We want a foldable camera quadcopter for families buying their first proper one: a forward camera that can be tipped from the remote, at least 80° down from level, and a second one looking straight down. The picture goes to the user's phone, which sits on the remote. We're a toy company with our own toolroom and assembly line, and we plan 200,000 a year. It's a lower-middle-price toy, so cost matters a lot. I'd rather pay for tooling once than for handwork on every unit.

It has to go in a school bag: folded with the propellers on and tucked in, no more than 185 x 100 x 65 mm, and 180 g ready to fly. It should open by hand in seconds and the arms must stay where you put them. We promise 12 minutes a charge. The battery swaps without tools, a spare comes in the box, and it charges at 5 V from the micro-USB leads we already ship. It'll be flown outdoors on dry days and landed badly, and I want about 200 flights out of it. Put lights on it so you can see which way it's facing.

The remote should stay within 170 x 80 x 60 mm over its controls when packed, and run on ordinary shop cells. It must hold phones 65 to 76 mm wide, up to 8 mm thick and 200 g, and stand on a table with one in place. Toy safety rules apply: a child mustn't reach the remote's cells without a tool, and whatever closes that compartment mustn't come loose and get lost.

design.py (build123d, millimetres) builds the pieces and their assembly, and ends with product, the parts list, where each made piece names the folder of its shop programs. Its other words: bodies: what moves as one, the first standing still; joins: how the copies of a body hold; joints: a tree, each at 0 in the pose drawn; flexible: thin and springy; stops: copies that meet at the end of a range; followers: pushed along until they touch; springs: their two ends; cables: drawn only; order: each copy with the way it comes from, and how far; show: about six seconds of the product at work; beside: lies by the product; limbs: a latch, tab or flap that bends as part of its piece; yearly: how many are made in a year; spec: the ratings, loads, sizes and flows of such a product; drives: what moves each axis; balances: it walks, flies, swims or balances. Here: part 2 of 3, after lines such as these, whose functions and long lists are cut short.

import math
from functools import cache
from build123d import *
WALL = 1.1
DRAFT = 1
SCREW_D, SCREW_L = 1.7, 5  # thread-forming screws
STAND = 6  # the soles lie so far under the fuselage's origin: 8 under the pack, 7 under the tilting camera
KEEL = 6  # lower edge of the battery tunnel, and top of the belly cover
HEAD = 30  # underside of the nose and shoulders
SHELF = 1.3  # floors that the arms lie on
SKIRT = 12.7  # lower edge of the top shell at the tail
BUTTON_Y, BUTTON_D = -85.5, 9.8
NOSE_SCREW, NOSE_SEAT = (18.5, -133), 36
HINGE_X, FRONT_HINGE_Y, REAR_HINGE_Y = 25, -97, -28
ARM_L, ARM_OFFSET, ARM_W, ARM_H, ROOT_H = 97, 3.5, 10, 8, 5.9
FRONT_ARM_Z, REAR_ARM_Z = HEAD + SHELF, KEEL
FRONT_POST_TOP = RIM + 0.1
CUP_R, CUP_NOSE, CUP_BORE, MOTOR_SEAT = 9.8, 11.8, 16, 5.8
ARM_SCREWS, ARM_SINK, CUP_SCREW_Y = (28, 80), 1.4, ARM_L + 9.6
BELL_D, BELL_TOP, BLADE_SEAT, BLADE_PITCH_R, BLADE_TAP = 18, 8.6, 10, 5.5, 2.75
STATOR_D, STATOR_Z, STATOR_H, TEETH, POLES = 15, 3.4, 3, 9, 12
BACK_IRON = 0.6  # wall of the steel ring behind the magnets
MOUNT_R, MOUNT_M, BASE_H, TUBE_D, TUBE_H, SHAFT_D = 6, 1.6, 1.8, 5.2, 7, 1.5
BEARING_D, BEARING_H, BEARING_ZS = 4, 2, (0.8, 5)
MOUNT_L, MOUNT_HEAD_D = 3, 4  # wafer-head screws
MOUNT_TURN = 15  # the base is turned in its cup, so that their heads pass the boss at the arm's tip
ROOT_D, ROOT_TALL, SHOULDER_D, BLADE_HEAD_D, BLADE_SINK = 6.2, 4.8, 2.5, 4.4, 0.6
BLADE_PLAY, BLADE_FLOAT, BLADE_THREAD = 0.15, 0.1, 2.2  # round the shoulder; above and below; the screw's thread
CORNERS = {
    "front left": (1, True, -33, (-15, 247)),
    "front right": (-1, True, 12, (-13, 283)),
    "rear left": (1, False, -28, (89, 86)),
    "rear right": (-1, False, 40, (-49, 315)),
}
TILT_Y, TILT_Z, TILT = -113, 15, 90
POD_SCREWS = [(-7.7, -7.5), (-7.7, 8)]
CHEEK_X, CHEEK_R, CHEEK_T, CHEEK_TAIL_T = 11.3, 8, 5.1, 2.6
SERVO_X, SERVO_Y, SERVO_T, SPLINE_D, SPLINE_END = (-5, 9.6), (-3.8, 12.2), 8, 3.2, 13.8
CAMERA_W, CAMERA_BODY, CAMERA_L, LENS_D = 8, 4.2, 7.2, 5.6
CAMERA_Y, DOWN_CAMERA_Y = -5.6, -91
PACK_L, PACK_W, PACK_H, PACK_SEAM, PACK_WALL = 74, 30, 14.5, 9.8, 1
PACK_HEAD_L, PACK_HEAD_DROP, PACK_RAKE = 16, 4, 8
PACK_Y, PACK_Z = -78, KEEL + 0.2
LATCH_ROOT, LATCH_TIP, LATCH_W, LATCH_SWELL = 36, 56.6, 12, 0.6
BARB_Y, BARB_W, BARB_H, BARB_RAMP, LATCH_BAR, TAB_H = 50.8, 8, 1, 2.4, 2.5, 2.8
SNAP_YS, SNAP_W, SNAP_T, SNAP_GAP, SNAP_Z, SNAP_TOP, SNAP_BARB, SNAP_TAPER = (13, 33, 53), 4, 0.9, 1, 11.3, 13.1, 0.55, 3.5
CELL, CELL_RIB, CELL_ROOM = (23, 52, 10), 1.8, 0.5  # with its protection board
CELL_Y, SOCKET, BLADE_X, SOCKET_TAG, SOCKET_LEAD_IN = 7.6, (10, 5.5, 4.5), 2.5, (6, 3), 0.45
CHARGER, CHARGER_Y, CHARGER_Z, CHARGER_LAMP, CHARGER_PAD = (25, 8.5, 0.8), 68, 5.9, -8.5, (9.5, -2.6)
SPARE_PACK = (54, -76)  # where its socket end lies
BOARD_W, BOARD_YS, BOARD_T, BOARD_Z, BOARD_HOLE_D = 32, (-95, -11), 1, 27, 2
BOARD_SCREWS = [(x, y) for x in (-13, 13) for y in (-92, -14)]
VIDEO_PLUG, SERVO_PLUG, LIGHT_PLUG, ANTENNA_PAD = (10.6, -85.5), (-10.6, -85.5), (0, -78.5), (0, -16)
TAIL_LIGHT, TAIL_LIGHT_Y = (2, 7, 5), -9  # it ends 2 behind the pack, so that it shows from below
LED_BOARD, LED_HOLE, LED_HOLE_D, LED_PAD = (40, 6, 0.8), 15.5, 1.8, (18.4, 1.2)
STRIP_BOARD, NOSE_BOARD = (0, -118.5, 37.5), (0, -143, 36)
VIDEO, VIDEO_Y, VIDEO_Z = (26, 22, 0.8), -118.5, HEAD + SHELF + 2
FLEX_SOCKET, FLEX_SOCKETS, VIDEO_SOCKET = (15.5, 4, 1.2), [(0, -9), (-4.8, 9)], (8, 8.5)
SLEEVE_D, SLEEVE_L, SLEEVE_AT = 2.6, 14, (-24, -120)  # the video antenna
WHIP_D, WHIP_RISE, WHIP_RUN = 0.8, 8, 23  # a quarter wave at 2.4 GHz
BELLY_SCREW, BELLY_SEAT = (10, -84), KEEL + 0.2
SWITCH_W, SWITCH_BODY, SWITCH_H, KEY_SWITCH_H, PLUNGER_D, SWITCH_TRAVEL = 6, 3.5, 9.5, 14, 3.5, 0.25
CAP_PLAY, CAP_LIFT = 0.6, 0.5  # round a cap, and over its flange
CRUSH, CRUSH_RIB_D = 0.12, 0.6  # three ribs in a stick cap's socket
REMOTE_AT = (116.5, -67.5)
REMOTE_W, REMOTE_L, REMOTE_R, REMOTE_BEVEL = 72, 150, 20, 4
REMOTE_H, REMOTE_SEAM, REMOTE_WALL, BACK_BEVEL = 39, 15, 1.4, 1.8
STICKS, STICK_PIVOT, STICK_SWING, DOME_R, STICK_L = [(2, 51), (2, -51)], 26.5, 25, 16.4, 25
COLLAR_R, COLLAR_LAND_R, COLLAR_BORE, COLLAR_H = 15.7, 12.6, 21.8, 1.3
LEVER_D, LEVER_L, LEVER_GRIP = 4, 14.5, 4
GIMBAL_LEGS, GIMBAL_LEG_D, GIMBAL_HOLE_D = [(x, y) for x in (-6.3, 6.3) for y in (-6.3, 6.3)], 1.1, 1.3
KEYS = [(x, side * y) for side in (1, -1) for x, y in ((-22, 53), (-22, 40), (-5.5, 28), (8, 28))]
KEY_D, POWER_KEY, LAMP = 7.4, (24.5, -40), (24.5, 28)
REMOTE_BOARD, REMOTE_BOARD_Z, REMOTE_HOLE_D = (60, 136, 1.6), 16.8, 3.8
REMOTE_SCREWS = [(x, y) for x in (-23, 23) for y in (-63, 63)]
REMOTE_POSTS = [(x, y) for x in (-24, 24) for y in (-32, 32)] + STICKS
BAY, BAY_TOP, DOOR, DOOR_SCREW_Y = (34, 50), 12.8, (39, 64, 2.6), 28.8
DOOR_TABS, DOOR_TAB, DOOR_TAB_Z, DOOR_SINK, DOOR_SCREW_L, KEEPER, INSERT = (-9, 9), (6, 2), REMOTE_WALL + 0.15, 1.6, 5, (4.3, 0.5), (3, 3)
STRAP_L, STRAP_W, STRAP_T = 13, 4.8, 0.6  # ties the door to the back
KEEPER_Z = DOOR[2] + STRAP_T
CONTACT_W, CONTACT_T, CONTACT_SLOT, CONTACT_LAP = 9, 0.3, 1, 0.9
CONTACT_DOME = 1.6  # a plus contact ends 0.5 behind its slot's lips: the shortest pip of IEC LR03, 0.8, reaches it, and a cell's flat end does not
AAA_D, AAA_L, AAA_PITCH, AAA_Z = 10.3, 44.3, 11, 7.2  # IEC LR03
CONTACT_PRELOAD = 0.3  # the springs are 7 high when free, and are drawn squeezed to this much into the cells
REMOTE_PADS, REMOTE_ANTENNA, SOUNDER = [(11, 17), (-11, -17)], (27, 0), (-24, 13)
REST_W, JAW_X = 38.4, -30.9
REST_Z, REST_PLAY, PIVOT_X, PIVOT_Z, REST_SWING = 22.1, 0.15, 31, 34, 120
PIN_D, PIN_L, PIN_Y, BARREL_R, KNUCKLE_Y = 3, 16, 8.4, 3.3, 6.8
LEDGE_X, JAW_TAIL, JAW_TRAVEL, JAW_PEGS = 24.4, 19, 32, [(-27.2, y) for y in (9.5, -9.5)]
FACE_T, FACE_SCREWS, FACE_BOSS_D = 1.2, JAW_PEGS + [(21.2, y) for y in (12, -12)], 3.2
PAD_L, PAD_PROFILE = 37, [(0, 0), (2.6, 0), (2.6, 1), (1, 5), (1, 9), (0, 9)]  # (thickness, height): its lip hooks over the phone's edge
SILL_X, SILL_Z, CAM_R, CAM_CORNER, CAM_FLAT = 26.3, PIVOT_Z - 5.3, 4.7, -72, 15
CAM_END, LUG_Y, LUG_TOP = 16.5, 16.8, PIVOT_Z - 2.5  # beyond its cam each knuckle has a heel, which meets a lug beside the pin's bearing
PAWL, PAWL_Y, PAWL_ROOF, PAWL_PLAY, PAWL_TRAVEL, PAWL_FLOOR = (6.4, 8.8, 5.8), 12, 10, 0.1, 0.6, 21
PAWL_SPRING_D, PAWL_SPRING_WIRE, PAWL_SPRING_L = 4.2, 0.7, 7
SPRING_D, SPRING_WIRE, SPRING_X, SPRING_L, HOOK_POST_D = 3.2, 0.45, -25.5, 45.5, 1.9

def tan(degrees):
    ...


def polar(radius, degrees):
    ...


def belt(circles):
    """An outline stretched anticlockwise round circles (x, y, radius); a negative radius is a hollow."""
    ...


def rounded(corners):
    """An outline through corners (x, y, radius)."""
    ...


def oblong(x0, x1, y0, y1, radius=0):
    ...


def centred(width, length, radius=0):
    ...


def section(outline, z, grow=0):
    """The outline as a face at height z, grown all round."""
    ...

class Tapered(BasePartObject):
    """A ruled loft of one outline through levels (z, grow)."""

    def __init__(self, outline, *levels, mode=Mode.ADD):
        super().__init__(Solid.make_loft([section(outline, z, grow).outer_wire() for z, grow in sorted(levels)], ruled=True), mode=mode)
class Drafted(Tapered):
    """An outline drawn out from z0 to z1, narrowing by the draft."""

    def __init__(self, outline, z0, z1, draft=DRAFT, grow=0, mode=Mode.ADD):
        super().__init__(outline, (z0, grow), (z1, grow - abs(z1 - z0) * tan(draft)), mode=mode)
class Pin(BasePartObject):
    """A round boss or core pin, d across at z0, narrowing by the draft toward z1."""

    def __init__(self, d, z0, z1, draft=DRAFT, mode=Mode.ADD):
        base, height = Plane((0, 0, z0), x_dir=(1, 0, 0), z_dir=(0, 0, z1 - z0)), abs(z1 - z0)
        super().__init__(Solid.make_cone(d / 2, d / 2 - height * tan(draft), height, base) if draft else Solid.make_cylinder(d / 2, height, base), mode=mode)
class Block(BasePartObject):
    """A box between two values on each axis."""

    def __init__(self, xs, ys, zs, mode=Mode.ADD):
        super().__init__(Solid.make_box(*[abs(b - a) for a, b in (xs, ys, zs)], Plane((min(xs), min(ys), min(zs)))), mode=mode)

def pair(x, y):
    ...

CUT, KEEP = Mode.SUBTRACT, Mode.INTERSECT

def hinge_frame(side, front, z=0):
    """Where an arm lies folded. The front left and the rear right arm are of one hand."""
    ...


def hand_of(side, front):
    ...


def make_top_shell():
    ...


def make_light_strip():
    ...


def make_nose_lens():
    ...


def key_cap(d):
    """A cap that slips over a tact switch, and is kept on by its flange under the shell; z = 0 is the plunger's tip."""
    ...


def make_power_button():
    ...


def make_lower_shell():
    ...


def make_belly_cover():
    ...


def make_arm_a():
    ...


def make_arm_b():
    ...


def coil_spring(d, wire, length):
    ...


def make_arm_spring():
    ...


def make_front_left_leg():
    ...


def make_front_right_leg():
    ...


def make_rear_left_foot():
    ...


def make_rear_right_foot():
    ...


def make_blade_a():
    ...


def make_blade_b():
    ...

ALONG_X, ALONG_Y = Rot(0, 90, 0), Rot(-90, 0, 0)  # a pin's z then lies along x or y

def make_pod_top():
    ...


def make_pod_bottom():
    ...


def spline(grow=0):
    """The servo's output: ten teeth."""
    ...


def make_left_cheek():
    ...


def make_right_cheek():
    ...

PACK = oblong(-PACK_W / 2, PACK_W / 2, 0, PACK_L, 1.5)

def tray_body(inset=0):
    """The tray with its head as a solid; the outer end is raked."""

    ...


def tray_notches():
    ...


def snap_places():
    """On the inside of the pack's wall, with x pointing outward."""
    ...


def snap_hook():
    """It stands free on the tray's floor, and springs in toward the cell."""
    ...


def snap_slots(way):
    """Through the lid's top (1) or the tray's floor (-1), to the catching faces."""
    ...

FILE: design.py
def make_pack_tray():
    well, charger_edge = PACK_WALL - PACK_HEAD_DROP - 0.2, CHARGER_Y - CHARGER[1] / 2
    with BuildPart() as tray:
        add(tray_body())
        fillet(tray.edges().filter_by(Axis.X).group_by(Axis.Z)[0].sort_by(Axis.Y)[-1], 1.2)
        add(tray_body(PACK_WALL), mode=CUT)
        add([place * snap_hook() for place in snap_places()])
        with Locations(*snap_places()):  # the wall is thicker behind a hook
            Drafted(oblong(-0.5, 0.4, -SNAP_W, SNAP_W), PACK_WALL - 0.2, PACK_SEAM, 0.6)
        add(snap_slots(-1), mode=CUT)
        half = LATCH_W / 2  # the latch: a tongue with a square barb, and a tab by which a finger frees it
        slot = [(half, LATCH_ROOT), (half + 1, LATCH_ROOT), (half + 1, LATCH_TIP + 1), (-half - 1, LATCH_TIP + 1), (-half - 1, LATCH_ROOT), (-half, LATCH_ROOT), (-half, LATCH_TIP), (half, LATCH_TIP)]
        Drafted(rounded([(x, y, 0.3) for x, y in slot]), -0.5, PACK_WALL + 0.5, 0, mode=CUT)
        with BuildSketch(Plane.YZ):
            with Locations((BARB_Y, 0)):
                Polygon((-BARB_RAMP - 0.6, 0), (-0.6, -BARB_H), (0, -BARB_H), (0, 0), align=None)
        extrude(amount=BARB_W / 2, both=True)
        with BuildSketch(Plane.YZ):  # the tongue thickens toward its root
            Polygon((LATCH_ROOT - 12, PACK_WALL), (LATCH_TIP - 2, PACK_WALL), (LATCH_ROOT + 2, PACK_WALL + LATCH_SWELL), (LATCH_ROOT - 6, PACK_WALL + LATCH_SWELL), align=None)
        extrude(amount=half - 0.3, both=True)
        Drafted(oblong(0.6 - half, half - 0.6, BARB_Y + LATCH_BAR + 0.9, LATCH_TIP - 0.1, 0.6), 0, -TAB_H, 3)
        for x in (-9, 9):  # the cell lies on these, clear of the latch
            Drafted(oblong(x - 0.7, x + 0.7, CELL_Y + 2, PACK_L - PACK_HEAD_L - 1), PACK_WALL - 0.2, PACK_WALL + CELL_RIB)
        # A bulkhead parts the charger from the cell and takes the push of the charging plug; the ribs under the charger tie it to the end wall
        Drafted(oblong(-8.4, 8.4, charger_edge - 1.2, charger_edge - 0.08), PACK_SEAM, well, -0.6)
        with BuildPart():
            for x in (-7.5, 7.5):
                Drafted(oblong(x - 0.6, x + 0.6, charger_edge - 0.6, PACK_L), well, CHARGER_Z, 0.6)
            add(tray_body(PACK_WALL / 2), mode=KEEP)
        Drafted(oblong(-0.7, 0.7, 0.6, SOCKET[1] + 0.6), PACK_WALL - 0.2, PACK_SEAM - SOCKET[2])
        Drafted(oblong(-SOCKET[0] / 2, SOCKET[0] / 2, SOCKET[1] + 0.02, CELL_Y - CELL_ROOM), PACK_WALL - 0.2, PACK_SEAM, 0.5)  # parts the socket from the cell
        add(tray_notches(), mode=CUT)
    return tray.part


def make_pack_lid():
    with BuildPart() as lid:
        Tapered(PACK, (PACK_SEAM, 0), (PACK_H - 0.5, -0.06), (PACK_H, -0.5))
        Drafted(PACK, PACK_SEAM, PACK_H - PACK_WALL, 0.6, grow=-WALL, mode=CUT)
        with Locations(*snap_places()):  # ledges for the tray's hooks
            Drafted(oblong(0.1 - SNAP_GAP, 0.3, -SNAP_W / 2 - 1.5, SNAP_W / 2 + 1.5), PACK_H - 0.8, PACK_SEAM, 0.5)
        add(snap_slots(1), mode=CUT)
        with Locations(*pair(CHARGER[0] / 2 - 1.1, CHARGER_Y - 1)):  # posts that hold the charger down
            Drafted(centred(1.2, 3.4), PACK_H - 0.8, CHARGER_Z + CHARGER[2] + 0.05, 0.6)
        with Locations((CHARGER_LAMP, CHARGER_Y)):  # the charging lamp shows here
            Pin(1.5, PACK_SEAM, PACK_H + 1, 0, mode=CUT)
    return lid.part


# ---------------------------------------------------------------- remote

REMOTE = centred(REMOTE_W, REMOTE_L, REMOTE_R)
STRAP = belt([(0, 0, STRAP_W / 2), (STRAP_L, 0, STRAP_W / 2)])
REMOTE_BOARD_TOP = REMOTE_BOARD_Z + REMOTE_BOARD[2]
HOOK_POST = (SPRING_X + SPRING_L + HOOK_POST_D / 2, 0)
PAWL_PLACES = [(PIVOT_X, side * PAWL_Y) for side in (1, -1)]
PAWL_POCKET = centred(PAWL[0] + 2 * PAWL_PLAY, PAWL[1] + 2 * PAWL_PLAY, 0.5)
CAM_TIP = polar(CAM_R, CAM_CORNER)  # the corner of a knuckle that lies on the pawl when the rest is shut
PAWL_RIDGE = PIVOT_Z + CAM_TIP.Y + CAM_TIP.X * tan(PAWL_ROOF)


def remote_body(way, inset=0):
    """The front (1) or back (-1) of the remote as a solid; with an inset, the room in it."""
    face, bevel = (REMOTE_H, REMOTE_BEVEL) if way > 0 else (0, BACK_BEVEL)
    levels = [(REMOTE_SEAM - way * inset, 0.02 * inset - inset), (face - way * (bevel + 0.4 * inset), -0.3 - inset), (face - way * inset, -0.3 - bevel - 0.4 * inset)]
    return Solid.make_loft([section(REMOTE, z, grow).outer_wire() for z, grow in levels], ruled=True)


def rest_bay(inset=0):
    """The bay across the front in which the phone rest lies. A sill closes it under the hinge."""
    with BuildPart() as bay:
        Drafted(centred(REMOTE_W + 20, REST_W + 2 * REST_PLAY), REST_Z - inset, REMOTE_H + 3, -0.6, grow=inset)
        Drafted(oblong(SILL_X + inset, REMOTE_W, -REST_W, REST_W), SILL_Z - inset, REST_Z - 3, -0.6, mode=CUT)
    return bay.part


def pawl_pockets(inset=0):
    with BuildPart() as pockets:
        with Locations(*PAWL_PLACES):
            Drafted(PAWL_POCKET, PAWL_FLOOR - inset, SILL_Z - inset / 2, -0.5, grow=inset - 0.04)
    return pockets.part


def pin_slots():
    """For the rest's pins; they are open below."""
    with BuildPart() as slots:
        with BuildSketch(Plane.XZ.offset(1 - REST_W / 2)):
            with BuildLine():
                r, foot_z = PIN_D / 2 + REST_PLAY / 2, SILL_Z - 2
                arch = CenterArc((PIVOT_X, PIVOT_Z), r, 0, 180)
                Polyline(arch @ 1, (PIVOT_X - r - 0.45, foot_z), (PIVOT_X + r + 0.45, foot_z), arch @ 0)
            make_face()
        extrude(amount=6, dir=(0, 1, 0))
        mirror(about=Plane.XZ)
        Drafted(centred(REMOTE_W + 20, REST_W + 0.5), PIVOT_Z + r + 0.1, foot_z - 1, 3.5, mode=CUT)
    return slots.part


def collar_room(inset=0):
    """Under a stick's collar, clear of the dome."""
    with BuildPart() as room:
        with Locations(*STICKS):
            Pin(COLLAR_BORE + 5.4 + 2 * inset, REMOTE_H - REMOTE_WALL, REMOTE_H + COLLAR_H - 0.8 + inset / 2, 55)
    return room.part


def make_remote_front():
    with BuildPart() as shell:
        add(remote_body(1))
        add(rest_bay(), mode=CUT)
        add(remote_body(1, REMOTE_WALL) - rest_bay(REMOTE_WALL) - pawl_pockets(REMOTE_WALL), mode=CUT)
        add(pawl_pockets(), mode=CUT)
        with Locations(*STICKS):
            Pin(2 * COLLAR_R, REMOTE_H, REMOTE_H + COLLAR_H, math.degrees(math.atan((COLLAR_R - COLLAR_LAND_R) / COLLAR_H)))
            Pin(COLLAR_BORE, REMOTE_H - REMOTE_WALL, REMOTE_H + 3, 0, mode=CUT)
        add(collar_room(), mode=CUT)
        with Locations(*KEYS):
            Pin(KEY_D + CAP_PLAY, REMOTE_H - 2, REMOTE_H, 0, mode=CUT)
        with Locations(POWER_KEY):
            Pin(BUTTON_D + CAP_PLAY, REMOTE_H - 2, REMOTE_H, 0, mode=CUT)
        with Locations(LAMP):
            Pin(2, REMOTE_H - 2, REMOTE_H, 0, mode=CUT)
        stop_x = PIVOT_X + polar(CAM_R, REST_SWING).X  # the open rest's tail meets a lug here
        Drafted(oblong(SILL_X + 0.05, stop_x + 0.01, 0.6 - KNUCKLE_Y, KNUCKLE_Y - 0.6), SILL_Z - 0.3, PIVOT_Z - 2.9, 0.6)
        with BuildPart():  # and its knuckles meet two with gussets, on the bay's walls
            with BuildSketch(Plane.XZ):
                Polygon((SILL_X, SILL_Z - 0.3), (stop_x + 2.3, SILL_Z - 0.3), (stop_x + 0.01, SILL_Z + 1), (stop_x - 0.01, LUG_TOP), (stop_x - 1.1, LUG_TOP + 1), (SILL_X, LUG_TOP + 1), align=None)
            extrude(amount=REST_W, both=True, dir=(0, 1, 0))
            Drafted(oblong(SILL_X + 0.05, PIVOT_X, LUG_Y, (REST_W + REMOTE_WALL) / 2), SILL_Z - 0.3, PIVOT_Z, 0.6, mode=KEEP)
            mirror(about=Plane.XZ)
        with Locations(*[(JAW_X - 2.4, side * (REST_W / 2 - 5)) for side in (1, -1)]):  # the shut rest's jaw lies on these
            Drafted(centred(4.6, 6, 0.5), REST_Z, REST_Z + 0.3, 30)
        with BuildPart():  # bearings of the rest's pins
            for side in (1, -1):
                Drafted(oblong(PIVOT_X - 3.6, REMOTE_W / 2, side * (REST_W / 2 + 0.9), side * (PIN_Y + PIN_L - 1.5)), REMOTE_H, SILL_Z - 1.8)
            add(remote_body(1, REMOTE_WALL / 2), mode=KEEP)
        add(pin_slots(), mode=CUT)
        with Locations(*REMOTE_SCREWS):
            Pin(5.4, REMOTE_H - 1, REMOTE_BOARD_TOP, 0.6)
        with Locations(REMOTE_SCREWS[0], REMOTE_SCREWS[-1]):  # spigots that set the board, and so the sticks, to the collars
            Pin(REMOTE_HOLE_D - 0.15, REMOTE_BOARD_TOP, REMOTE_BOARD_TOP - 0.7)
            Pin(REMOTE_HOLE_D - 0.18, REMOTE_BOARD_TOP - 0.7, REMOTE_BOARD_TOP - 1.1, 30)
        with Locations(*REMOTE_SCREWS):
            Pin(1.9, REMOTE_BOARD_TOP - 1.1, REMOTE_H - 2.6, 0.55, mode=CUT)
    return shell.part


def cell_bay(inset=0):
    """The door's rebate and the room for the cells, sunk into the back."""
    with BuildPart() as bay:
        Drafted(centred(*DOOR[:2], 3), -0.5 + inset, DOOR[2] + inset, grow=0.4 + inset)
        Drafted(centred(*BAY, 1), BAY_TOP + inset, DOOR[2] - 0.1, -DRAFT, grow=inset)
    return bay.part


def tab_windows():
    """The door's tabs reach in here, over the back's skin."""
    with BuildPart() as windows:
        with Locations(*[(x, -DOOR[1] / 2) for x in DOOR_TABS]):
            Drafted(oblong(-DOOR_TAB[0] / 2 - 0.4, DOOR_TAB[0] / 2 + 0.4, -DOOR_TAB[1] - 1, -0.3), REMOTE_WALL, DOOR[2] + 2, -4)
    return windows.part


def make_remote_back():
    with BuildPart() as shell:
        add(remote_body(-1))
        add(remote_body(-1, REMOTE_WALL), mode=CUT)
        add(cell_bay(REMOTE_WALL))
        with Locations((0, DOOR_SCREW_Y)):  # boss of the door screw's insert, and the seat of the door's strap
            Pin(2 * INSERT[0] + 0.8, DOOR[2] + 0.5, DOOR_SINK + DOOR_SCREW_L + 2.2)
            Drafted(STRAP, DOOR[2] + 0.5, KEEPER_Z + REMOTE_WALL, grow=0.8)
            Pin(INSERT[0], 0, DOOR_SINK + DOOR_SCREW_L + 0.9, 0, mode=CUT)
            Pin(KEEPER[0] + 0.3, 0, KEEPER_Z + KEEPER[1], 0, mode=CUT)
            Drafted(STRAP, 0, KEEPER_Z, grow=0.25, mode=CUT)
        with Locations((STRAP_L, DOOR_SCREW_Y)):  # boss of the strap's screw
            Pin(FACE_BOSS_D + 0.4, KEEPER_Z + 0.5, KEEPER_Z + 4.6)
            Pin(1.1, KEEPER_Z - 0.1, KEEPER_Z + 3.8, 0, mode=CUT)
        add([cell_bay(), tab_windows()], mode=CUT)
        with PolarLocations(0, 2), Locations((0, BAY[1] / 2)):  # slots for the contacts at each end of the bay: a web, its lips, and the slots' floor
            front, gap, edge, wall = -CONTACT_SLOT - 1.1, (AAA_PITCH - CONTACT_W) / 2, AAA_PITCH + CONTACT_W / 2, BAY[0] / 2 + 0.6
            webs = [(AAA_PITCH / 2 - gap + 0.1, AAA_PITCH / 2 + gap - 0.1), (edge + 0.1, wall), (-edge - 0.1, -wall)]
            lips = [(AAA_PITCH / 2 - gap - CONTACT_LAP, AAA_PITCH / 2 + gap + CONTACT_LAP), (edge - CONTACT_LAP, wall), (CONTACT_LAP - edge, -wall)]
            for web, lip in zip(webs, lips):
                Drafted(oblong(*web, front + 0.5, 0.5), BAY_TOP + 0.3, DOOR[2] + 0.1, 0.5)
                Drafted(oblong(*lip, front, 0.05 - CONTACT_SLOT), BAY_TOP + 0.3, DOOR[2] + 0.1, 0.5)
                Drafted(oblong(*lip, front, 0.5), BAY_TOP + 0.3, AAA_Z + CONTACT_W / 2, 0.5)
        for x in (-AAA_PITCH / 2, AAA_PITCH / 2):  # ribs between the cells
            Drafted(oblong(x - 0.6, x + 0.6, -15, 15), BAY_TOP + 0.3, BAY_TOP - 2.5)
        for x, y in REMOTE_PADS:  # the leads pass here
            with Locations((x, math.copysign(BAY[1] / 2 - 1.6, y))):
                Drafted(centred(3, 2.4, 0.5), BAY_TOP - 0.5, BAY_TOP + 2, 0, mode=CUT)
        with Locations(SOUNDER), GridLocations(3, 3, 3, 3):
            Pin(1.6, -0.5, REMOTE_WALL + 0.5, 0, mode=CUT)
        with Locations(*REMOTE_POSTS):
            Pin(5, 1, REMOTE_BOARD_Z)
            Pin(2.4, REMOTE_BOARD_Z, REMOTE_WALL, 0.6, mode=CUT)
        with Locations(*REMOTE_SCREWS):
            Pin(7.6, 1, REMOTE_BOARD_Z)
            Pin(5.1, 0, REMOTE_BOARD_Z - REMOTE_WALL, mode=CUT)
            Pin(2.5, 0, REMOTE_BOARD_Z, 0, mode=CUT)
        for side in (1, -1):  # posts that hold the rest's pins up and in
            pin_end, edge = PIN_Y + PIN_L, REMOTE_BOARD[0] / 2
            Drafted(oblong(edge + 0.1, edge + 2.2, side * (pin_end - 1.55), side * (pin_end + 1.9)), 1, PIVOT_Z + 0.5, 0.6)
            Drafted(oblong(edge - 1, edge + 4, side * (pin_end - 2), side * (pin_end + 0.1)), PIVOT_Z - PIN_D / 2 - 0.05, PIVOT_Z + 1, -0.6, mode=CUT)
            with BuildPart():
                Drafted(oblong(edge + 1.5, REMOTE_W / 2, side * (pin_end - 0.5), side * (pin_end + 1)), 1, REMOTE_SEAM - 0.2, 0.6)
                add(remote_body(-1, REMOTE_WALL / 2), mode=KEEP)
        for side in (1, -1):  # ribs that line the front up
            with Locations(*[(0, y) for y in (-45, 0, 45)]):
                Drafted(oblong(side * (REMOTE_W / 2 - 3.4), side * (REMOTE_W / 2 - REMOTE_WALL - 0.05), -0.8, 0.8), 1, REMOTE_SEAM + 2, 0.6)
                Drafted(oblong(side * (REMOTE_W / 2 - 2.4), side * (REMOTE_W / 2 - 1), -0.75, 0.75), BACK_BEVEL + 0.5, REMOTE_SEAM, 0.6)
    return shell.part


def make_cell_door():
    with BuildPart() as door:
        Drafted(centred(*DOOR[:2], 3), 0, DOOR[2])
        Drafted(centred(DOOR[0] - 3, BAY[1] - 3, 1.5), DOOR[2], REMOTE_WALL, mode=CUT)  # its rim shuts the contacts' slots
        with GridLocations(0, 26, 1, 2):  # ribs with a cradle for each cell
            Drafted(centred(BAY[0] - 1.5, 1.2), REMOTE_WALL, DOOR[2])
        with Locations(*[Pos(k * AAA_PITCH, 0, AAA_Z) * ALONG_Y for k in (-1, 0, 1)]):
            Pin(AAA_D, -20, 20, 0, mode=CUT)
        with Locations(*[(x, -DOOR[1] / 2) for x in DOOR_TABS]):
            Drafted(oblong(-DOOR_TAB[0] / 2, DOOR_TAB[0] / 2, -DOOR_TAB[1], 1, 0.5), DOOR_TAB_Z, DOOR[2] - 0.05)
            Drafted(oblong(-DOOR_TAB[0] / 2, DOOR_TAB[0] / 2, -0.06, 1), DOOR_TAB_Z, 0)
        with Locations((0, DOOR_SCREW_Y)):
            Pin(4.4, 0, DOOR_SINK, mode=CUT)
            Pin(2.3, 0, DOOR[2], 0, mode=CUT)
    return door.part


def make_door_strap():
    """About the door screw, pointing to +x, where it is screwed to the remote's back."""
    with BuildPart() as strap:
        Drafted(STRAP, 0, STRAP_T, 0)
        Pin(2.3, 0, STRAP_T, 0, mode=CUT)
        with Locations((STRAP_L, 0)):
            Pin(1.6, 0, STRAP_T, 0, mode=CUT)
            Pin(2.6, 0, STRAP_T, 45, mode=CUT)
    return strap.part


@cache
def rest_body(inset=0):
    """The panel as a solid; with an inset, the room in it, which is open toward the jaw."""
    with BuildPart() as body:
        add(remote_body(1, inset))
        Drafted(centred(REMOTE_W + 20, REST_W), PIVOT_Z - inset, REMOTE_H + 1, grow=-inset, mode=KEEP)
        Drafted(oblong(JAW_X + REST_PLAY - inset, REMOTE_W, -REST_W, REST_W), PIVOT_Z - inset, REMOTE_H + 1, 3.5, mode=KEEP)
    return body.part


def pin_bores():
    with BuildPart() as bores:
        with Locations(Pos(PIVOT_X, 0, PIVOT_Z) * ALONG_Y):
            for side in (1, -1):
                Pin(PIN_D + 0.25, side * (REST_W / 2 + 0.5), side * (PIN_Y - 0.1), 0.5)
    return bores.part


def make_phone_rest():
    with BuildPart() as rest:
        add(rest_body())
        add(rest_body(REMOTE_WALL), mode=CUT)
        for side in (1, -1):  # knuckles
            plan = oblong(PIVOT_X - BARREL_R, REMOTE_W / 2, side * KNUCKLE_Y, side * REST_W / 2)
            with BuildPart():
                Drafted(plan, PIVOT_Z, REMOTE_H, -DRAFT)
                add(rest_body(REMOTE_WALL / 2), mode=KEEP)
            with BuildPart():  # the cam that rides on a pawl; open, the corner of the panel's bevel lies on it
                with BuildSketch(Plane.XZ.shift_origin((PIVOT_X, 0, PIVOT_Z))):
                    with BuildLine():
                        lobe = CenterArc((0, 0), CAM_R, CAM_CORNER, -CAM_CORNER)
                        heel = CAM_TIP + Vector(-1, tan(CAM_FLAT)) * (CAM_TIP.X + BARREL_R - 1)
                        Polyline(lobe @ 1, (-BARREL_R, 0), (0.1 - BARREL_R, heel.Y + 1.2), heel, lobe @ 0)
                    make_face()
                extrude(amount=REST_W, both=True)
                Drafted(oblong(PIVOT_X - BARREL_R, REMOTE_W / 2, side * KNUCKLE_Y, side * CAM_END), PIVOT_Z, REST_Z, mode=KEEP)
            with BuildPart():  # the knuckle's round end, with a heel that lies flat on its lug
                with BuildSketch(Plane.XZ.shift_origin((PIVOT_X, 0, PIVOT_Z))):
                    Circle(BARREL_R - 0.1)
                    Polygon((0, 0), Vector(CAM_R, 0) + polar(BARREL_R, 90 + REST_SWING), (CAM_R, 0), align=None)
                extrude(amount=REST_W, both=True)
                Drafted(plan, PIVOT_Z, REST_Z, mode=KEEP)
        with BuildPart():  # ribs behind the tail, which meets the open stop
            with GridLocations(0, KNUCKLE_Y / 2, 1, 3):
                Drafted(oblong(PIVOT_X - BARREL_R, REMOTE_W / 2, -0.55, 0.55), PIVOT_Z, REMOTE_H, -0.6)
            Drafted(oblong(REMOTE_W / 2 - 2.6, REMOTE_W / 2, -KNUCKLE_Y - 1, KNUCKLE_Y + 1), PIVOT_Z, REMOTE_H, -0.6)
            add(rest_body(REMOTE_WALL / 2), mode=KEEP)
        with BuildSketch(Plane.XZ.shift_origin((PIVOT_X, 0, PIVOT_Z))):  # a heel that lies flat on the stop
            toe = Vector(CAM_R, 0) + polar(1.7, 90 + REST_SWING)
            Polygon((toe.X - 0.05, 0), toe, (CAM_R, 0), align=None)
        extrude(amount=KNUCKLE_Y + 0.5, both=True)
        add(pin_bores(), mode=CUT)
        with Locations(*FACE_SCREWS):  # bosses for the face; two of them are the jaw's stops
            Pin(FACE_BOSS_D, REMOTE_H - 1, PIVOT_Z, 0.6)
            Pin(1.1, PIVOT_Z, REMOTE_H - REMOTE_WALL, 0, mode=CUT)
        with Locations(HOOK_POST):  # takes the spring's hook
            Pin(HOOK_POST_D, REMOTE_H - 1, PIVOT_Z - 1.1, 0.6)
    return rest.part


def make_rest_face():
    """Screwed under the panel. The phone leans on it and stands on its ledge."""
    half, neck, step_x, tail_x = REST_W / 2, KNUCKLE_Y - REST_PLAY, PIVOT_X - BARREL_R - REST_PLAY, PIVOT_X + 2.4
    side = [(JAW_X + REST_PLAY, half), (step_x, half), (step_x, neck), (tail_x, neck)]
    with BuildPart() as face:
        Drafted(rounded([(x, y, 0) for x, y in side] + [(x, -y, 0) for x, y in reversed(side)]), PIVOT_Z, PIVOT_Z - FACE_T)
        Drafted(oblong(LEDGE_X, LEDGE_X + 1.4, 0.1 - half, half - 0.1), PIVOT_Z - 1, REST_Z + 0.3, 0.6)
        with Locations(*FACE_SCREWS):
            Pin(1.6, PIVOT_Z, PIVOT_Z - FACE_T, 0, mode=CUT)
            Pin(2.6, PIVOT_Z - FACE_T, PIVOT_Z - FACE_T + 0.6, 45, mode=CUT)
        with Locations(HOOK_POST):
            Pin(HOOK_POST_D + 0.2, PIVOT_Z, PIVOT_Z - FACE_T, 0, mode=CUT)
    return face.part


def jaw_hollow():
    with BuildPart() as hollow:
        Drafted(oblong(1.35 - REMOTE_W / 2 + 0.3, JAW_X - 1.35, 1.4 - REST_W / 2, REST_W / 2 - 1.4, 0.5), REST_Z, PIVOT_Z + 0.6, 0.6)
        Drafted(oblong(-REMOTE_W / 2 - 1, 2 - REMOTE_W / 2, -7, 7), REST_Z, REST_Z + 2, 5)  # a nick for the fingernail that lifts the rest
    return hollow.part


def make_rest_jaw():
    """The lip along the panel's edge, with a forked tongue that slides in the panel."""
    bottom, top, half = PIVOT_Z + REST_PLAY, REMOTE_H - REMOTE_WALL - REST_PLAY, REST_W / 2 - REMOTE_WALL - 0.25
    with BuildPart() as jaw:
        add(remote_body(1))
        Drafted(oblong(-REMOTE_W, JAW_X, -REST_W / 2, REST_W / 2), bottom, REMOTE_H + 1, 0.6, mode=KEEP)
        Drafted(oblong(jaw.part.bounding_box().min.X, JAW_X, -REST_W / 2, REST_W / 2), bottom, REST_Z + 0.3, 0.6)
        add(jaw_hollow(), mode=CUT)
        with BuildPart():
            Drafted(oblong(JAW_X - 0.5, JAW_TAIL, -half, half), bottom, top)
            with Locations(*[(0, y + aside) for _, y in JAW_PEGS for aside in (-4.4, 4.6)]):  # coring between its ribs
                Drafted(oblong(JAW_X + 1.2, JAW_TAIL - 1.5, -1.4, 1.4, 0.5), top, bottom + 1.2, mode=CUT)
            Drafted(oblong(JAW_X + 1.2, SPRING_X + 1, -SPRING_D / 2 - 0.35, SPRING_D / 2 + 0.35), top, bottom + 1.2, mode=CUT)  # room for the spring's hook
            with Locations((SPRING_X - HOOK_POST_D / 2, 0)):
                Pin(HOOK_POST_D, bottom + 1, top, 0.6)
            Drafted(oblong(SPRING_X + 0.1, JAW_TAIL + 1, -SPRING_D / 2 - 0.4, SPRING_D / 2 + 0.4), bottom, top, 0, mode=CUT)
            with Locations(*JAW_PEGS):
                Drafted(oblong(-FACE_BOSS_D / 2 - 0.4, JAW_TRAVEL + FACE_BOSS_D / 2, -FACE_BOSS_D / 2 - 0.2, FACE_BOSS_D / 2 + 0.2, 0.5), bottom, top, 0, mode=CUT)
    return jaw.part


def make_jaw_spring():
    return coil_spring(SPRING_D, SPRING_WIRE, SPRING_L)


def make_jaw_pad():
    """A length of rubber profile, along z."""
    with BuildPart() as pad:
        with BuildSketch():
            Polygon(*PAD_PROFILE, align=None)
        extrude(amount=PAD_L / 2, both=True)
    return pad.part


def make_rest_pawl():
    """A cap over its spring, with a low roof; z = 0 is the ridge."""
    with BuildPart() as pawl:
        Drafted(centred(*PAWL[:2], 0.6), -PAWL[2], 0, 0.5)
        for side in (1, -1):
            split(bisect_by=Plane((0, 0, 0), z_dir=(side * tan(PAWL_ROOF), 0, 1)), keep=Keep.BOTTOM)
        Pin(PAWL_SPRING_D + 0.4, -PAWL[2], PAWL_FLOOR + PAWL_SPRING_L - PAWL_RIDGE, mode=CUT)
    return pawl.part


def make_pawl_spring():
    return coil_spring(PAWL_SPRING_D, PAWL_SPRING_WIRE, PAWL_SPRING_L)


def make_stick_cap():
    """About the stick's pivot."""
    mouth = LEVER_L - LEVER_GRIP
    with BuildPart() as cap:
        Sphere(DOME_R)
        Sphere(DOME_R - WALL, mode=CUT)
        split(bisect_by=Plane.XY.offset(4))
        Pin(7.2, DOME_R - 1, mouth)
        Pin(5.6, DOME_R - 1, STICK_L, 2)
        with BuildPart(mode=CUT):  # the socket, with ribs that the lever crushes
            Pin(LEVER_D + 0.1, mouth, LEVER_L, 0)
            with PolarLocations((LEVER_D + CRUSH_RIB_D) / 2 - CRUSH, 3):
                Pin(CRUSH_RIB_D, mouth, LEVER_L, 0, mode=CUT)
            Pin(LEVER_D + 0.5, mouth, mouth + 0.4, 45)
        Pin(2.3, STICK_L, DOME_R, mode=CUT)  # takes a thumb tip
    return cap.part


def make_key():
    return key_cap(KEY_D)


# ---------------------------------------------------------------- bare boards

MAIN_BOARD = oblong(-BOARD_W / 2, BOARD_W / 2, *BOARD_YS, 2)


def bare_board(outline, thickness, holes=(), d=0):
    with BuildPart() as board:
        extrude(section(outline, 0), amount=thickness, dir=(0, 0, 1))
        if holes:
            with Locations(*holes):
                Pin(d, 0, thickness, 0, mode=CUT)
    return board.part


def make_main_board():
    return bare_board(MAIN_BOARD, BOARD_T, BOARD_SCREWS, BOARD_HOLE_D)


def make_light_board():
    return bare_board(centred(*LED_BOARD[:2], 1), LED_BOARD[2], pair(LED_HOLE, 0), LED_HOLE_D)


def make_charger_board():
    return bare_board(centred(*CHARGER[:2], 1), CHARGER[2])


def make_remote_board():
    with BuildPart() as board:
        add(bare_board(centred(*REMOTE_BOARD[:2], 8), REMOTE_BOARD[2], REMOTE_SCREWS, REMOTE_HOLE_D))
        with Locations(*STICKS), Locations(*GIMBAL_LEGS):
            Pin(GIMBAL_HOLE_D, 0, REMOTE_BOARD[2], 0, mode=CUT)
    return board.part


# ---------------------------------------------------------------- bought parts


def cross_screw(profile, top, recess):
    """A screw turned from its half section (r, z), with a cross recess."""
    with BuildPart() as screw:
        with BuildSketch(Plane.XZ):
            Polygon((0, profile[0][1]), *profile, (0, top), align=None)
        revolve(axis=Axis.Z)
        with PolarLocations(0, 2, 0, 180):
            Drafted(centred(recess, recess / 4), top, top - 0.3 * recess, 12, mode=CUT)
    return screw.part


def tapping_screw(d, length):
    head, tall = 0.95 * d, 0.83 * d
    return cross_screw([(0.09 * d, -length), (d / 2, 0.8 * d - length), (d / 2, 0), (head, 0), (head, 0.58 * tall), (0.65 * d, tall)], tall, d)


def make_screw():
    return tapping_screw(SCREW_D, SCREW_L)


def make_pod_screw():
    return tapping_screw(1.4, 5)


def make_remote_screw():
    return tapping_screw(2.2, 9.5)


def make_face_screw():
    """Countersunk; z = 0 is the top of its head."""
    return cross_screw([(0.15, -4), (0.7, -3), (0.7, -0.6), (1.3, 0)], 0, 1.3)


def make_door_screw():
    return cross_screw([(0.8, -DOOR_SCREW_L), (1, 0.2 - DOOR_SCREW_L), (1, 0), (2, 0), (2, 0.9), (1.3, 1.6)], 1.6, 2.1)


def make_door_screw_keeper():
    with BuildPart() as washer:
        Pin(KEEPER[0], 0, KEEPER[1], 0)
        Pin(2, 0, KEEPER[1], 0, mode=CUT)
    return washer.part


def make_door_insert():
    with BuildPart() as insert:
        Pin(INSERT[0], 0, -INSERT[1], 0)
        Pin(2, 0, -INSERT[1], 0, mode=CUT)
    return insert.part


def make_rest_pin():
    with BuildPart() as pin:
        Pin(PIN_D, 0, PIN_L, 0)
        chamfer(pin.edges().filter_by(GeomType.CIRCLE), 0.2)
    return pin.part


def make_motor_screw():
    r, head = MOUNT_M / 2, MOUNT_HEAD_D / 2
    return cross_screw([(0.6, -MOUNT_L), (r, 0.2 - MOUNT_L), (r, 0), (head, 0), (head, 0.45), (head - 0.25, 0.7)], 0.7, 1.7)


def make_blade_screw():
    """z = 0 is the face of its shoulder."""
    neck, r = ROOT_TALL - BLADE_SINK + BLADE_FLOAT, BLADE_HEAD_D / 2
    return cross_screw([(0.6, -BLADE_THREAD), (MOUNT_M / 2, 0.2 - BLADE_THREAD), (MOUNT_M / 2, 0), (SHOULDER_D / 2, 0), (SHOULDER_D / 2, neck), (r, neck), (r, neck + 0.6), (r - 0.3, neck + 0.85)], neck + 0.85, 2)


def make_motor_base():
    lobes = [circle for way in (90, 210, 330) for circle in ((*tuple(polar(MOUNT_R, way))[:2], 1.6), (*tuple(polar(9.4, way + 60))[:2], -6))]
    with BuildPart() as base:
        extrude(section(belt(lobes), 0), amount=BASE_H, dir=(0, 0, 1))
        Pin(TUBE_D, 0, TUBE_H, 0)
        Pin(TUBE_D + 1, 0, STATOR_Z, 0)
        Pin(BEARING_D - 0.8, 0, TUBE_H, 0, mode=CUT)
        Pin(BEARING_D, 0, BEARING_ZS[0] + BEARING_H, 0, mode=CUT)
        Pin(BEARING_D, BEARING_ZS[1], TUBE_H, 0, mode=CUT)
        with PolarLocations(MOUNT_R, 3, 90):
            Pin(MOUNT_M, 0, BASE_H, 0, mode=CUT)
    return base.part


@cache
def make_motor_stator():
    with BuildPart() as stator:
        with BuildSketch(Plane.XY.offset(STATOR_Z)):
            Circle(STATOR_D / 2)
            Circle(STATOR_D / 2 - 0.7, mode=CUT)
            with PolarLocations(STATOR_D / 2, TEETH, 180 / TEETH):
                Rectangle(3, 1.1, mode=CUT)
            with PolarLocations(5.2, TEETH):
                Rectangle(3.8, 1.4)
            Circle(3.7)
            Circle(TUBE_D / 2, mode=CUT)
        extrude(amount=STATOR_H)
    return stator.part


def make_motor_winding():
    with BuildPart() as winding:
        with PolarLocations(0, TEETH):
            Tapered(rounded([(3.9, -1.2, 0.4), (6.5, -1.9, 0.4), (6.5, 1.9, 0.4), (3.9, 1.2, 0.4)]), (2.3, -0.5), (2.9, 0), (6.5, 0), (6.85, -0.5))
        with BuildSketch(Plane.XY.offset(2.4)):  # the links from coil to coil
            Circle(4.9)
            Circle(4.5, mode=CUT)
        extrude(amount=0.4)
        add(make_motor_stator(), mode=CUT)
    return winding.part


def make_motor_bearing():
    with BuildPart() as bearing:
        Pin(BEARING_D, 0, BEARING_H, 0)
        Pin(SHAFT_D + 0.02, 0, BEARING_H, 0, mode=CUT)
        for z in (0, BEARING_H - 0.15):  # shields
            with BuildSketch(Plane.XY.offset(z)):
                Circle(1.65)
                Circle(1.1, mode=CUT)
            extrude(amount=0.15, mode=CUT)
    return bearing.part


def make_motor_magnet_ring():
    with BuildPart() as ring:
        with BuildSketch(Plane.XY.offset(STATOR_Z - 0.3)):
            Circle(BELL_D / 2 - BACK_IRON + 0.1)
            Circle(STATOR_D / 2 + 0.2, mode=CUT)
            with PolarLocations(STATOR_D / 2, POLES):
                Rectangle(4, 0.9, mode=CUT)
        extrude(amount=STATOR_H + 0.6)
        with BuildSketch(Plane.XY.offset(2.6)):
            Circle(BELL_D / 2)
            Circle(BELL_D / 2 - BACK_IRON, mode=CUT)
        extrude(amount=BELL_TOP - 1 - 2.6)
    return ring.part


def make_motor_bell():
    window = rounded([(2.7, 0, 0.5), (7, -2.9, 0.7), (7.6, 0, 5), (7, 2.9, 0.7)])
    with BuildPart() as bell:
        Pin(BELL_D, BELL_TOP - 1, BELL_TOP, 0)
        chamfer(bell.edges().sort_by(Axis.Z)[-1], 0.6)
        with Locations(*[Rot(0, 0, way) for way in (60, 120, 240, 300)]):
            Drafted(window, BELL_TOP - 2, BELL_TOP + 1, 0, mode=CUT)
        Pin(4.6, BELL_TOP - 0.5, BLADE_SEAT - 0.3, 0)
        Pin(2.2, TUBE_H + 0.05, BELL_TOP, 0)
        with Locations(*pair(BLADE_PITCH_R, 0)):
            Pin(4, BELL_TOP - 1.5, BLADE_SEAT, 0)
            Pin(MOUNT_M, BLADE_SEAT - BLADE_TAP, BLADE_SEAT, 0, mode=CUT)
        Pin(SHAFT_D, 0, BLADE_SEAT, 0, mode=CUT)
    return bell.part


def make_motor_shaft():
    with BuildPart() as shaft:
        Pin(SHAFT_D, -0.4, BLADE_SEAT - 0.15, 0)
        Pin(2.6, -0.1, BEARING_ZS[0] - 0.05, 0)  # retaining collar
    return shaft.part

def make_servo_case():
    with BuildPart() as case:
        Block((SERVO_X[0], SERVO_X[1] - 3), SERVO_Y, (-SERVO_T / 2, SERVO_T / 2))
        fillet(case.edges().filter_by(Axis.X), 0.8)
        with Locations(ALONG_X):  # gear tower
            Pin(SERVO_T - 0.6, SERVO_X[1] - 3, SERVO_X[1], 0)
            with Locations((0, 4.6)):
                Pin(4.5, SERVO_X[1] - 3, SERVO_X[1] - 0.8, 0)
            Pin(SPLINE_D - 0.34, SERVO_X[1] - 4, SERVO_X[1], 0, mode=CUT)
    return case.part


def make_servo_output():
    with BuildPart() as output:
        with Locations(ALONG_X):
            Pin(SPLINE_D - 0.42, SERVO_X[1] - 3.95, SERVO_X[1] + 0.1, 0)
            Drafted(spline(), SERVO_X[1] + 0.05, SPLINE_END, 0)
    return output.part


def make_camera():
    """It looks along +z from the back of its board."""
    with BuildPart() as camera:
        Drafted(centred(CAMERA_W, CAMERA_W, 0.5), 0, CAMERA_BODY, 0)
        Pin(LENS_D, CAMERA_BODY, CAMERA_L, 0)
        Pin(LENS_D - 1.2, CAMERA_L, CAMERA_L - 0.6, 60, mode=CUT)
    return camera.part


def make_video_module():
    with BuildPart() as module:
        Drafted(centred(*VIDEO[:2], 1), 0, VIDEO[2], 0)
        Block((-10.5, 1), (-5.5, 5.5), (VIDEO[2], VIDEO[2] + 1.8))  # shield over the radio
        Block((3.5, 10.5), (-3.5, 3.5), (VIDEO[2], VIDEO[2] + 0.9))  # video processor
        with Locations(*FLEX_SOCKETS):  # 24 ways at 0.5, for the cameras
            Drafted(centred(*FLEX_SOCKET[:2]), VIDEO[2], VIDEO[2] + FLEX_SOCKET[2], 0)
        with Locations(VIDEO_SOCKET):  # supply and serial line
            Block((-2.5, 2.5), (-2, 2), (VIDEO[2], VIDEO[2] + 2.4))
    return module.part


def make_video_antenna():
    with BuildPart() as sleeve:
        with Locations(ALONG_Y):
            Pin(SLEEVE_D, 0, SLEEVE_L, 0)
            Pin(SLEEVE_D - 0.5, 1.5, SLEEVE_L, 0, mode=CUT)
            Pin(0.8, 0, SLEEVE_L + 3, 0)
    return sleeve.part


def make_radio_antenna():
    """It rises from its solder hole and runs along +y."""
    with BuildPart() as whip:
        with BuildLine(Plane.YZ) as path:
            FilletPolyline((0, 0), (0, WHIP_RISE), (WHIP_RUN, WHIP_RISE), radius=3)
        with BuildSketch():
            Circle(WHIP_D / 2)
        sweep(path=path.line)
        Pin(WHIP_D + 0.7, 0, 0.5, 35)  # solder
    return whip.part


def make_tail_light():
    """Its legs straddle the main board's edge, and it points to +y; z = 0 is the board's top."""
    wide, deep, high = TAIL_LIGHT
    with BuildPart() as light:
        Block((-wide / 2, wide / 2), (0, deep), (-(high + BOARD_T) / 2, (high - BOARD_T) / 2))
        for z in (0, -BOARD_T - 0.5):
            Block((-0.25, 0.25), (BOARD_YS[1] - 2 - TAIL_LIGHT_Y, 0.5), (z, z + 0.5))
    return light.part


def make_switch_body():
    with BuildPart() as body:
        Drafted(centred(SWITCH_W, SWITCH_W, 0.3), 0, SWITCH_BODY, 0)
        with GridLocations(7.4, 4.5, 2, 2):
            Block((-0.8, 0.8), (-0.35, 0.35), (0, 0.3))
        Pin(PLUNGER_D + 0.1, SWITCH_BODY - 2 - SWITCH_TRAVEL, SWITCH_BODY, 0, mode=CUT)
    return body.part


def make_switch_plunger(height=SWITCH_H):
    with BuildPart() as plunger:
        Pin(PLUNGER_D, SWITCH_BODY - 2, height, 0)
        chamfer(plunger.edges().sort_by(Axis.Z)[-1], 0.15)
    return plunger.part


def make_cell():
    with BuildPart() as cell:
        Block((-CELL[0] / 2, CELL[0] / 2), (0, CELL[1]), (0, CELL[2]))
        fillet(cell.edges().filter_by(Axis.Y), 2)
    return cell.part


def make_pack_socket():
    """In the pack's coordinates."""
    with BuildPart() as socket:
        Block((-SOCKET[0] / 2, SOCKET[0] / 2), (0, SOCKET[1]), (PACK_SEAM - SOCKET[2], PACK_SEAM))
        Block((-SOCKET[0] / 2 - 1, SOCKET[0] / 2 + 1), (PACK_WALL + 0.1, PACK_WALL + 1.1), (PACK_SEAM - SOCKET[2], PACK_SEAM))
        with Locations(*pair(*SOCKET_TAG)):  # solder tags
            Block((-1.1, 1.1), (-0.2, 0.2), (PACK_SEAM - SOCKET[2] + 1.2, PACK_SEAM - 1.2))
        with Locations(*[Pos(x, 0, PACK_SEAM - SOCKET[2] / 2) * ALONG_Y for x, _ in pair(BLADE_X, 0)]):  # slots with funnelled mouths
            Tapered(centred(0.7, SOCKET[2] - 1.4), (0, SOCKET_LEAD_IN), (1, 0), (4.5, 0), mode=CUT)
    return socket.part


def make_battery_connector():
    """In the pack's coordinates: its flange lies against the back of the tunnel's end wall."""
    zs = (PACK_SEAM - SOCKET[2], PACK_SEAM)
    with BuildPart() as connector:
        Block((-SOCKET[0] / 2, SOCKET[0] / 2), (-4.5, -0.05), zs)
        Block((-SOCKET[0] / 2 - 1.5, SOCKET[0] / 2 + 1.5), (-2.4, -1.4), zs)
        with Locations(*[Pos(x, 0, sum(zs) / 2) * ALONG_Y for x, _ in pair(BLADE_X, 0)]):  # blades with tapered tips
            Tapered(centred(0.6, SOCKET[2] - 1.8), (-1, 0), (3.4, 0), (4, -0.2))
    return connector.part


def make_stick_frame():
    """About the stick's pivot."""
    bottom = REMOTE_BOARD_TOP - STICK_PIVOT
    with BuildPart() as frame:
        Drafted(centred(15, 15, 0.8), bottom, 2.8, 0)
        Block((7.5, 10.3), (-4.5, 4.5), (bottom, 1.5))  # potentiometers
        Block((-4.5, 4.5), (7.5, 10.3), (bottom, 1.5))
        with Locations(*GIMBAL_LEGS):  # soldered through the board
            Pin(GIMBAL_LEG_D, bottom, bottom - REMOTE_BOARD[2] - 1, 0)
        Pin(12, 2.8, 0.5, 38, mode=CUT)
        with Locations(ALONG_X):
            Pin(9.1, -6.05, 6.05, 0, mode=CUT)
    return frame.part


def make_stick_yoke():
    with BuildPart() as yoke:
        with Locations(ALONG_X):
            Pin(9, -6, 6, 0)
        Sphere(3.55, mode=CUT)
        Block((-4.6, 4.6), (-2.05, 2.05), (0, 5), mode=CUT)
    return yoke.part


def make_stick_lever():
    with BuildPart() as lever:
        Sphere(3.5)
        Pin(LEVER_D, 0, LEVER_L, 0)
    return lever.part


def make_aaa_cell():
    with BuildPart() as cell:
        Pin(AAA_D, 0, AAA_L - 1.2, 0)
        chamfer(cell.edges().filter_by(GeomType.CIRCLE), 0.4)
        Pin(3.7, 0, AAA_L, 0)
    return cell.part


def cell_contact(poles):
    """A plate that is pushed into slots at the bay's end, with a barb at each edge, and a dome (+) or a pressed conical spring (-) for each cell; z points at the cells."""
    gap, half = BAY[1] - AAA_L - CONTACT_DOME + CONTACT_PRELOAD, (AAA_PITCH * (len(poles) - 1) + CONTACT_W) / 2
    with BuildPart() as contact:
        Drafted(centred(2 * half, CONTACT_W, 0.5), 0, CONTACT_T, 0)
        with Locations(*pair(half - CONTACT_LAP / 2, 0)):
            Drafted(centred(0.6, 3), CONTACT_T, CONTACT_SLOT + 0.03, 0)
        for k, pole in enumerate(poles):
            with Locations((AAA_PITCH * (k - (len(poles) - 1) / 2), 0)):
                if pole == "+":
                    Pin(4.5, CONTACT_T, CONTACT_DOME, 30)
                else:
                    Pin(7, CONTACT_T, gap, 18)
                    Pin(6, CONTACT_T, gap - 0.4, 18, mode=CUT)
                    Pin(3, 1, gap, 0, mode=CUT)
    return contact.part


def make_link_contact():
    return cell_contact("+-")


def make_plus_contact():
    return cell_contact("+")


def make_minus_contact():
    return cell_contact("-")


# ---------------------------------------------------------------- places

FLIP = Rot(180, 0, 0)
AIRCRAFT = Pos(0, 0, STAND)
SWITCH_AT = AIRCRAFT * Pos(0, BUTTON_Y, BOARD_Z + BOARD_T)
POD_AT = AIRCRAFT * Pos(0, TILT_Y, TILT_Z)
REMOTE_PLACE = Pos(*REMOTE_AT)
SPRING_AT = REMOTE_PLACE * Pos(SPRING_X, 0, (PIVOT_Z + REMOTE_H - REMOTE_WALL) / 2) * ALONG_X
PACKS = [AIRCRAFT * Pos(0, PACK_Y, PACK_Z), Location(Plane((*SPARE_PACK, PACK_W / 2), x_dir=(0, 0, 1), z_dir=(1, 0, 0)))]
KEY_PLACES = [REMOTE_PLACE * Pos(x, y, REMOTE_BOARD_TOP) for x, y in KEYS + [POWER_KEY]]
KEY_TIP = Pos(0, 0, KEY_SWITCH_H)
STICK_PLACES = [REMOTE_PLACE * Pos(x, y, STICK_PIVOT) for x, y in STICKS]
PAWL_SEATS = [REMOTE_PLACE * Pos(x, y, PAWL_FLOOR) for x, y in PAWL_PLACES]
DOOR_SCREW_AT = REMOTE_PLACE * Pos(0, DOOR_SCREW_Y)
LIGHT_PLACES = [AIRCRAFT * Pos(*STRIP_BOARD) * Rot(0, 0, 90), AIRCRAFT * Pos(*NOSE_BOARD)]


def arm_place(name):
    side, front, *_ = CORNERS[name]
    return AIRCRAFT * hinge_frame(side, front, FRONT_ARM_Z if front else REAR_ARM_Z)


def hand(name):
    return hand_of(*CORNERS[name][:2])


def motor_place(name):
    return arm_place(name) * Pos(hand(name) * ARM_OFFSET, ARM_L, MOTOR_SEAT) * Rot(0, 0, hand(name) * MOUNT_TURN)


def rotor_place(name):
    return Pos(motor_place(name).position) * Rot(0, 0, CORNERS[name][2])


def blade_place(name, k):
    pivot = rotor_place(name) * Rot(0, 0, 180 * k) * Pos(BLADE_PITCH_R, 0, BLADE_SEAT)
    return Pos(pivot.position) * Rot(0, 0, CORNERS[name][3][k])


def cell_place(k):
    """The cells lie head to tail; the outer two have their plus toward +y."""
    way = 1 if k % 2 == 0 else -1
    return REMOTE_PLACE * Pos((k - 1) * AAA_PITCH, way * (BAY[1] / 2 - CONTACT_DOME - AAA_L), AAA_Z) * Rot(-90 * way, 0, 0)


def contact_place(x, end):
    return REMOTE_PLACE * Location(Plane((x, end * BAY[1] / 2, AAA_Z), x_dir=(1, 0, 0), z_dir=(0, -end, 0)))


def pad_place(x, root_z, way):
    """On the drafted face of the jaw (way 1) or of the ledge (-1), whose root lies at x."""
    return REMOTE_PLACE * Pos(x, 0, root_z) * Rot(0, 0, 90 - 90 * way) * Rot(0, 0.6, 0) * Pos(0, 0, REST_Z + 0.4 - root_z) * Rot(90, 0, 0)


if __name__ == "__main__":
    screw, switch_body, power_button, key, camera = make_screw(), make_switch_body(), make_power_button(), make_key(), make_camera()
    arm_a, arm_b, blade_a, blade_b, blade_screw, motor_screw = make_arm_a(), make_arm_b(), make_blade_a(), make_blade_b(), make_blade_screw(), make_motor_screw()
    base, stator, winding, bearing = make_motor_base(), make_motor_stator(), make_motor_winding(), make_motor_bearing()
    bell, magnet_ring, shaft, rest_pin, pod_screw = make_motor_bell(), make_motor_magnet_ring(), make_motor_shaft(), make_rest_pin(), make_pod_screw()
    tray, lid, cell, socket, charger, light_board = make_pack_tray(), make_pack_lid(), make_cell(), make_pack_socket(), make_charger_board(), make_light_board()
    stick_frame, stick_yoke, stick_lever, stick_cap = make_stick_frame(), make_stick_yoke(), make_stick_lever(), make_stick_cap()
    aaa, link, remote_screw, antenna = make_aaa_cell(), make_link_contact(), make_remote_screw(), make_radio_antenna()
    arm_spring, pawl, pawl_spring, pad, face_screw = make_arm_spring(), make_rest_pawl(), make_pawl_spring(), make_jaw_pad(), make_face_screw()
    key_plunger = make_switch_plunger(KEY_SWITCH_H)
    assembly = Compound(children=[
        AIRCRAFT * make_lower_shell(),  # Lower shell-1
        AIRCRAFT * make_top_shell(),  # Top shell-1
        AIRCRAFT * make_belly_cover(),  # Belly cover-1
        AIRCRAFT * make_light_strip(),  # Light strip-1
        AIRCRAFT * make_nose_lens(),  # Nose lens-1
        *[AIRCRAFT * Pos(x, y, NOSE_SEAT - WALL) * FLIP * screw for x, y in pair(*NOSE_SCREW)],  # Shell screw
        *[AIRCRAFT * Pos(x, y, FRONT_POST_TOP - WALL) * FLIP * screw for x, y in pair(HINGE_X, FRONT_HINGE_Y)],  # Shell screw
        *[AIRCRAFT * Pos(x, y, SKIRT - WALL) * FLIP * screw for x, y in pair(HINGE_X, REAR_HINGE_Y)],  # Belly screw
        *[AIRCRAFT * Pos(x, y, BELLY_SEAT) * FLIP * screw for x, y in pair(*BELLY_SCREW)],  # Belly screw
        AIRCRAFT * Pos(0, 0, BOARD_Z) * make_main_board(),  # Main board-1
        *[AIRCRAFT * Pos(x, y, BOARD_Z + BOARD_T) * screw for x, y in BOARD_SCREWS],  # Board screw
        SWITCH_AT * switch_body,  # Power switch body-1
        SWITCH_AT * make_switch_plunger(),  # Power switch plunger-1
        SWITCH_AT * Pos(0, 0, SWITCH_H) * power_button,  # Power button-1
        AIRCRAFT * Pos(*ANTENNA_PAD, BOARD_Z + BOARD_T) * Rot(0, 0, 180) * antenna,  # Radio antenna-1
        AIRCRAFT * Pos(0, TAIL_LIGHT_Y, BOARD_Z + BOARD_T) * make_tail_light(),  # Tail light-1
        *[place * light_board for place in LIGHT_PLACES],  # Light board
        AIRCRAFT * Pos(0, VIDEO_Y, VIDEO_Z) * make_video_module(),  # Video module-1
        AIRCRAFT * Pos(*SLEEVE_AT, HEAD + SHELF + SLEEVE_D / 2) * Rot(0, 0, 180) * make_video_antenna(),  # Video antenna-1
        PACKS[0] * make_battery_connector(),  # Battery connector-1
        AIRCRAFT * Pos(0, DOWN_CAMERA_Y, KEEL + 1.8 + CAMERA_BODY) * FLIP * camera,  # Down camera-1
        POD_AT * Pos(CHEEK_X, 0) * Rot(0, 90, 0) * make_left_cheek(),  # Left cheek-1
        POD_AT * Pos(-CHEEK_X, 0) * Rot(0, -90, 0) * make_right_cheek(),  # Right cheek-1
        POD_AT * make_pod_top(),  # Pod top-1
        POD_AT * make_pod_bottom(),  # Pod bottom-1
        *[POD_AT * Pos(x, y, -WALL) * FLIP * pod_screw for x, y in POD_SCREWS],  # Pod screw
        POD_AT * make_servo_case(),  # Tilt servo case-1
        POD_AT * make_servo_output(),  # Tilt servo output-1
        POD_AT * Pos(0, CAMERA_Y) * Rot(90, 0, 0) * camera,  # Front camera-1
        *[arm_place(name) * arm_a for name in CORNERS if hand(name) > 0],  # Arm A
        *[arm_place(name) * arm_b for name in CORNERS if hand(name) < 0],  # Arm B
        arm_place("front left") * make_front_left_leg(),  # Front left leg-1
        arm_place("front right") * make_front_right_leg(),  # Front right leg-1
        arm_place("rear left") * make_rear_left_foot(),  # Rear left foot-1
        arm_place("rear right") * make_rear_right_foot(),  # Rear right foot-1
        *[arm_place(name) * Pos(0, 0, ROOT_H) * arm_spring for name in CORNERS],  # Arm spring
        *[arm_place(name) * Pos(hand(name) * ARM_OFFSET, y, z) * FLIP * screw for name in CORNERS for y, z in zip((*ARM_SCREWS, CUP_SCREW_Y), (ARM_SINK, ARM_SINK, 0))],  # Arm screw
        *[motor_place(name) * base for name in CORNERS],  # Motor base
        *[motor_place(name) * stator for name in CORNERS],  # Motor stator
        *[motor_place(name) * winding for name in CORNERS],  # Motor winding
        *[motor_place(name) * Pos(0, 0, z) * bearing for name in CORNERS for z in BEARING_ZS],  # Motor bearing
        *[rotor_place(name) * bell for name in CORNERS],  # Motor bell
        *[rotor_place(name) * magnet_ring for name in CORNERS],  # Motor magnet ring
        *[rotor_place(name) * shaft for name in CORNERS],  # Motor shaft
        *[motor_place(name) * Pos(polar(MOUNT_R, way)) * Pos(0, 0, -WALL - 0.1) * FLIP * motor_screw for name in CORNERS for way in (90, 210, 330)],  # Motor screw
        *[blade_place(name, k) * blade_a for name in CORNERS if hand(name) > 0 for k in (0, 1)],  # Propeller blade A
        *[blade_place(name, k) * blade_b for name in CORNERS if hand(name) < 0 for k in (0, 1)],  # Propeller blade B
        *[blade_place(name, k) * blade_screw for name in CORNERS for k in (0, 1)],  # Blade screw
        *[place * tray for place in PACKS],  # Pack tray
        *[place * lid for place in PACKS],  # Pack lid
        *[place * Pos(0, CELL_Y, PACK_WALL + CELL_RIB) * cell for place in PACKS],  # Battery cell
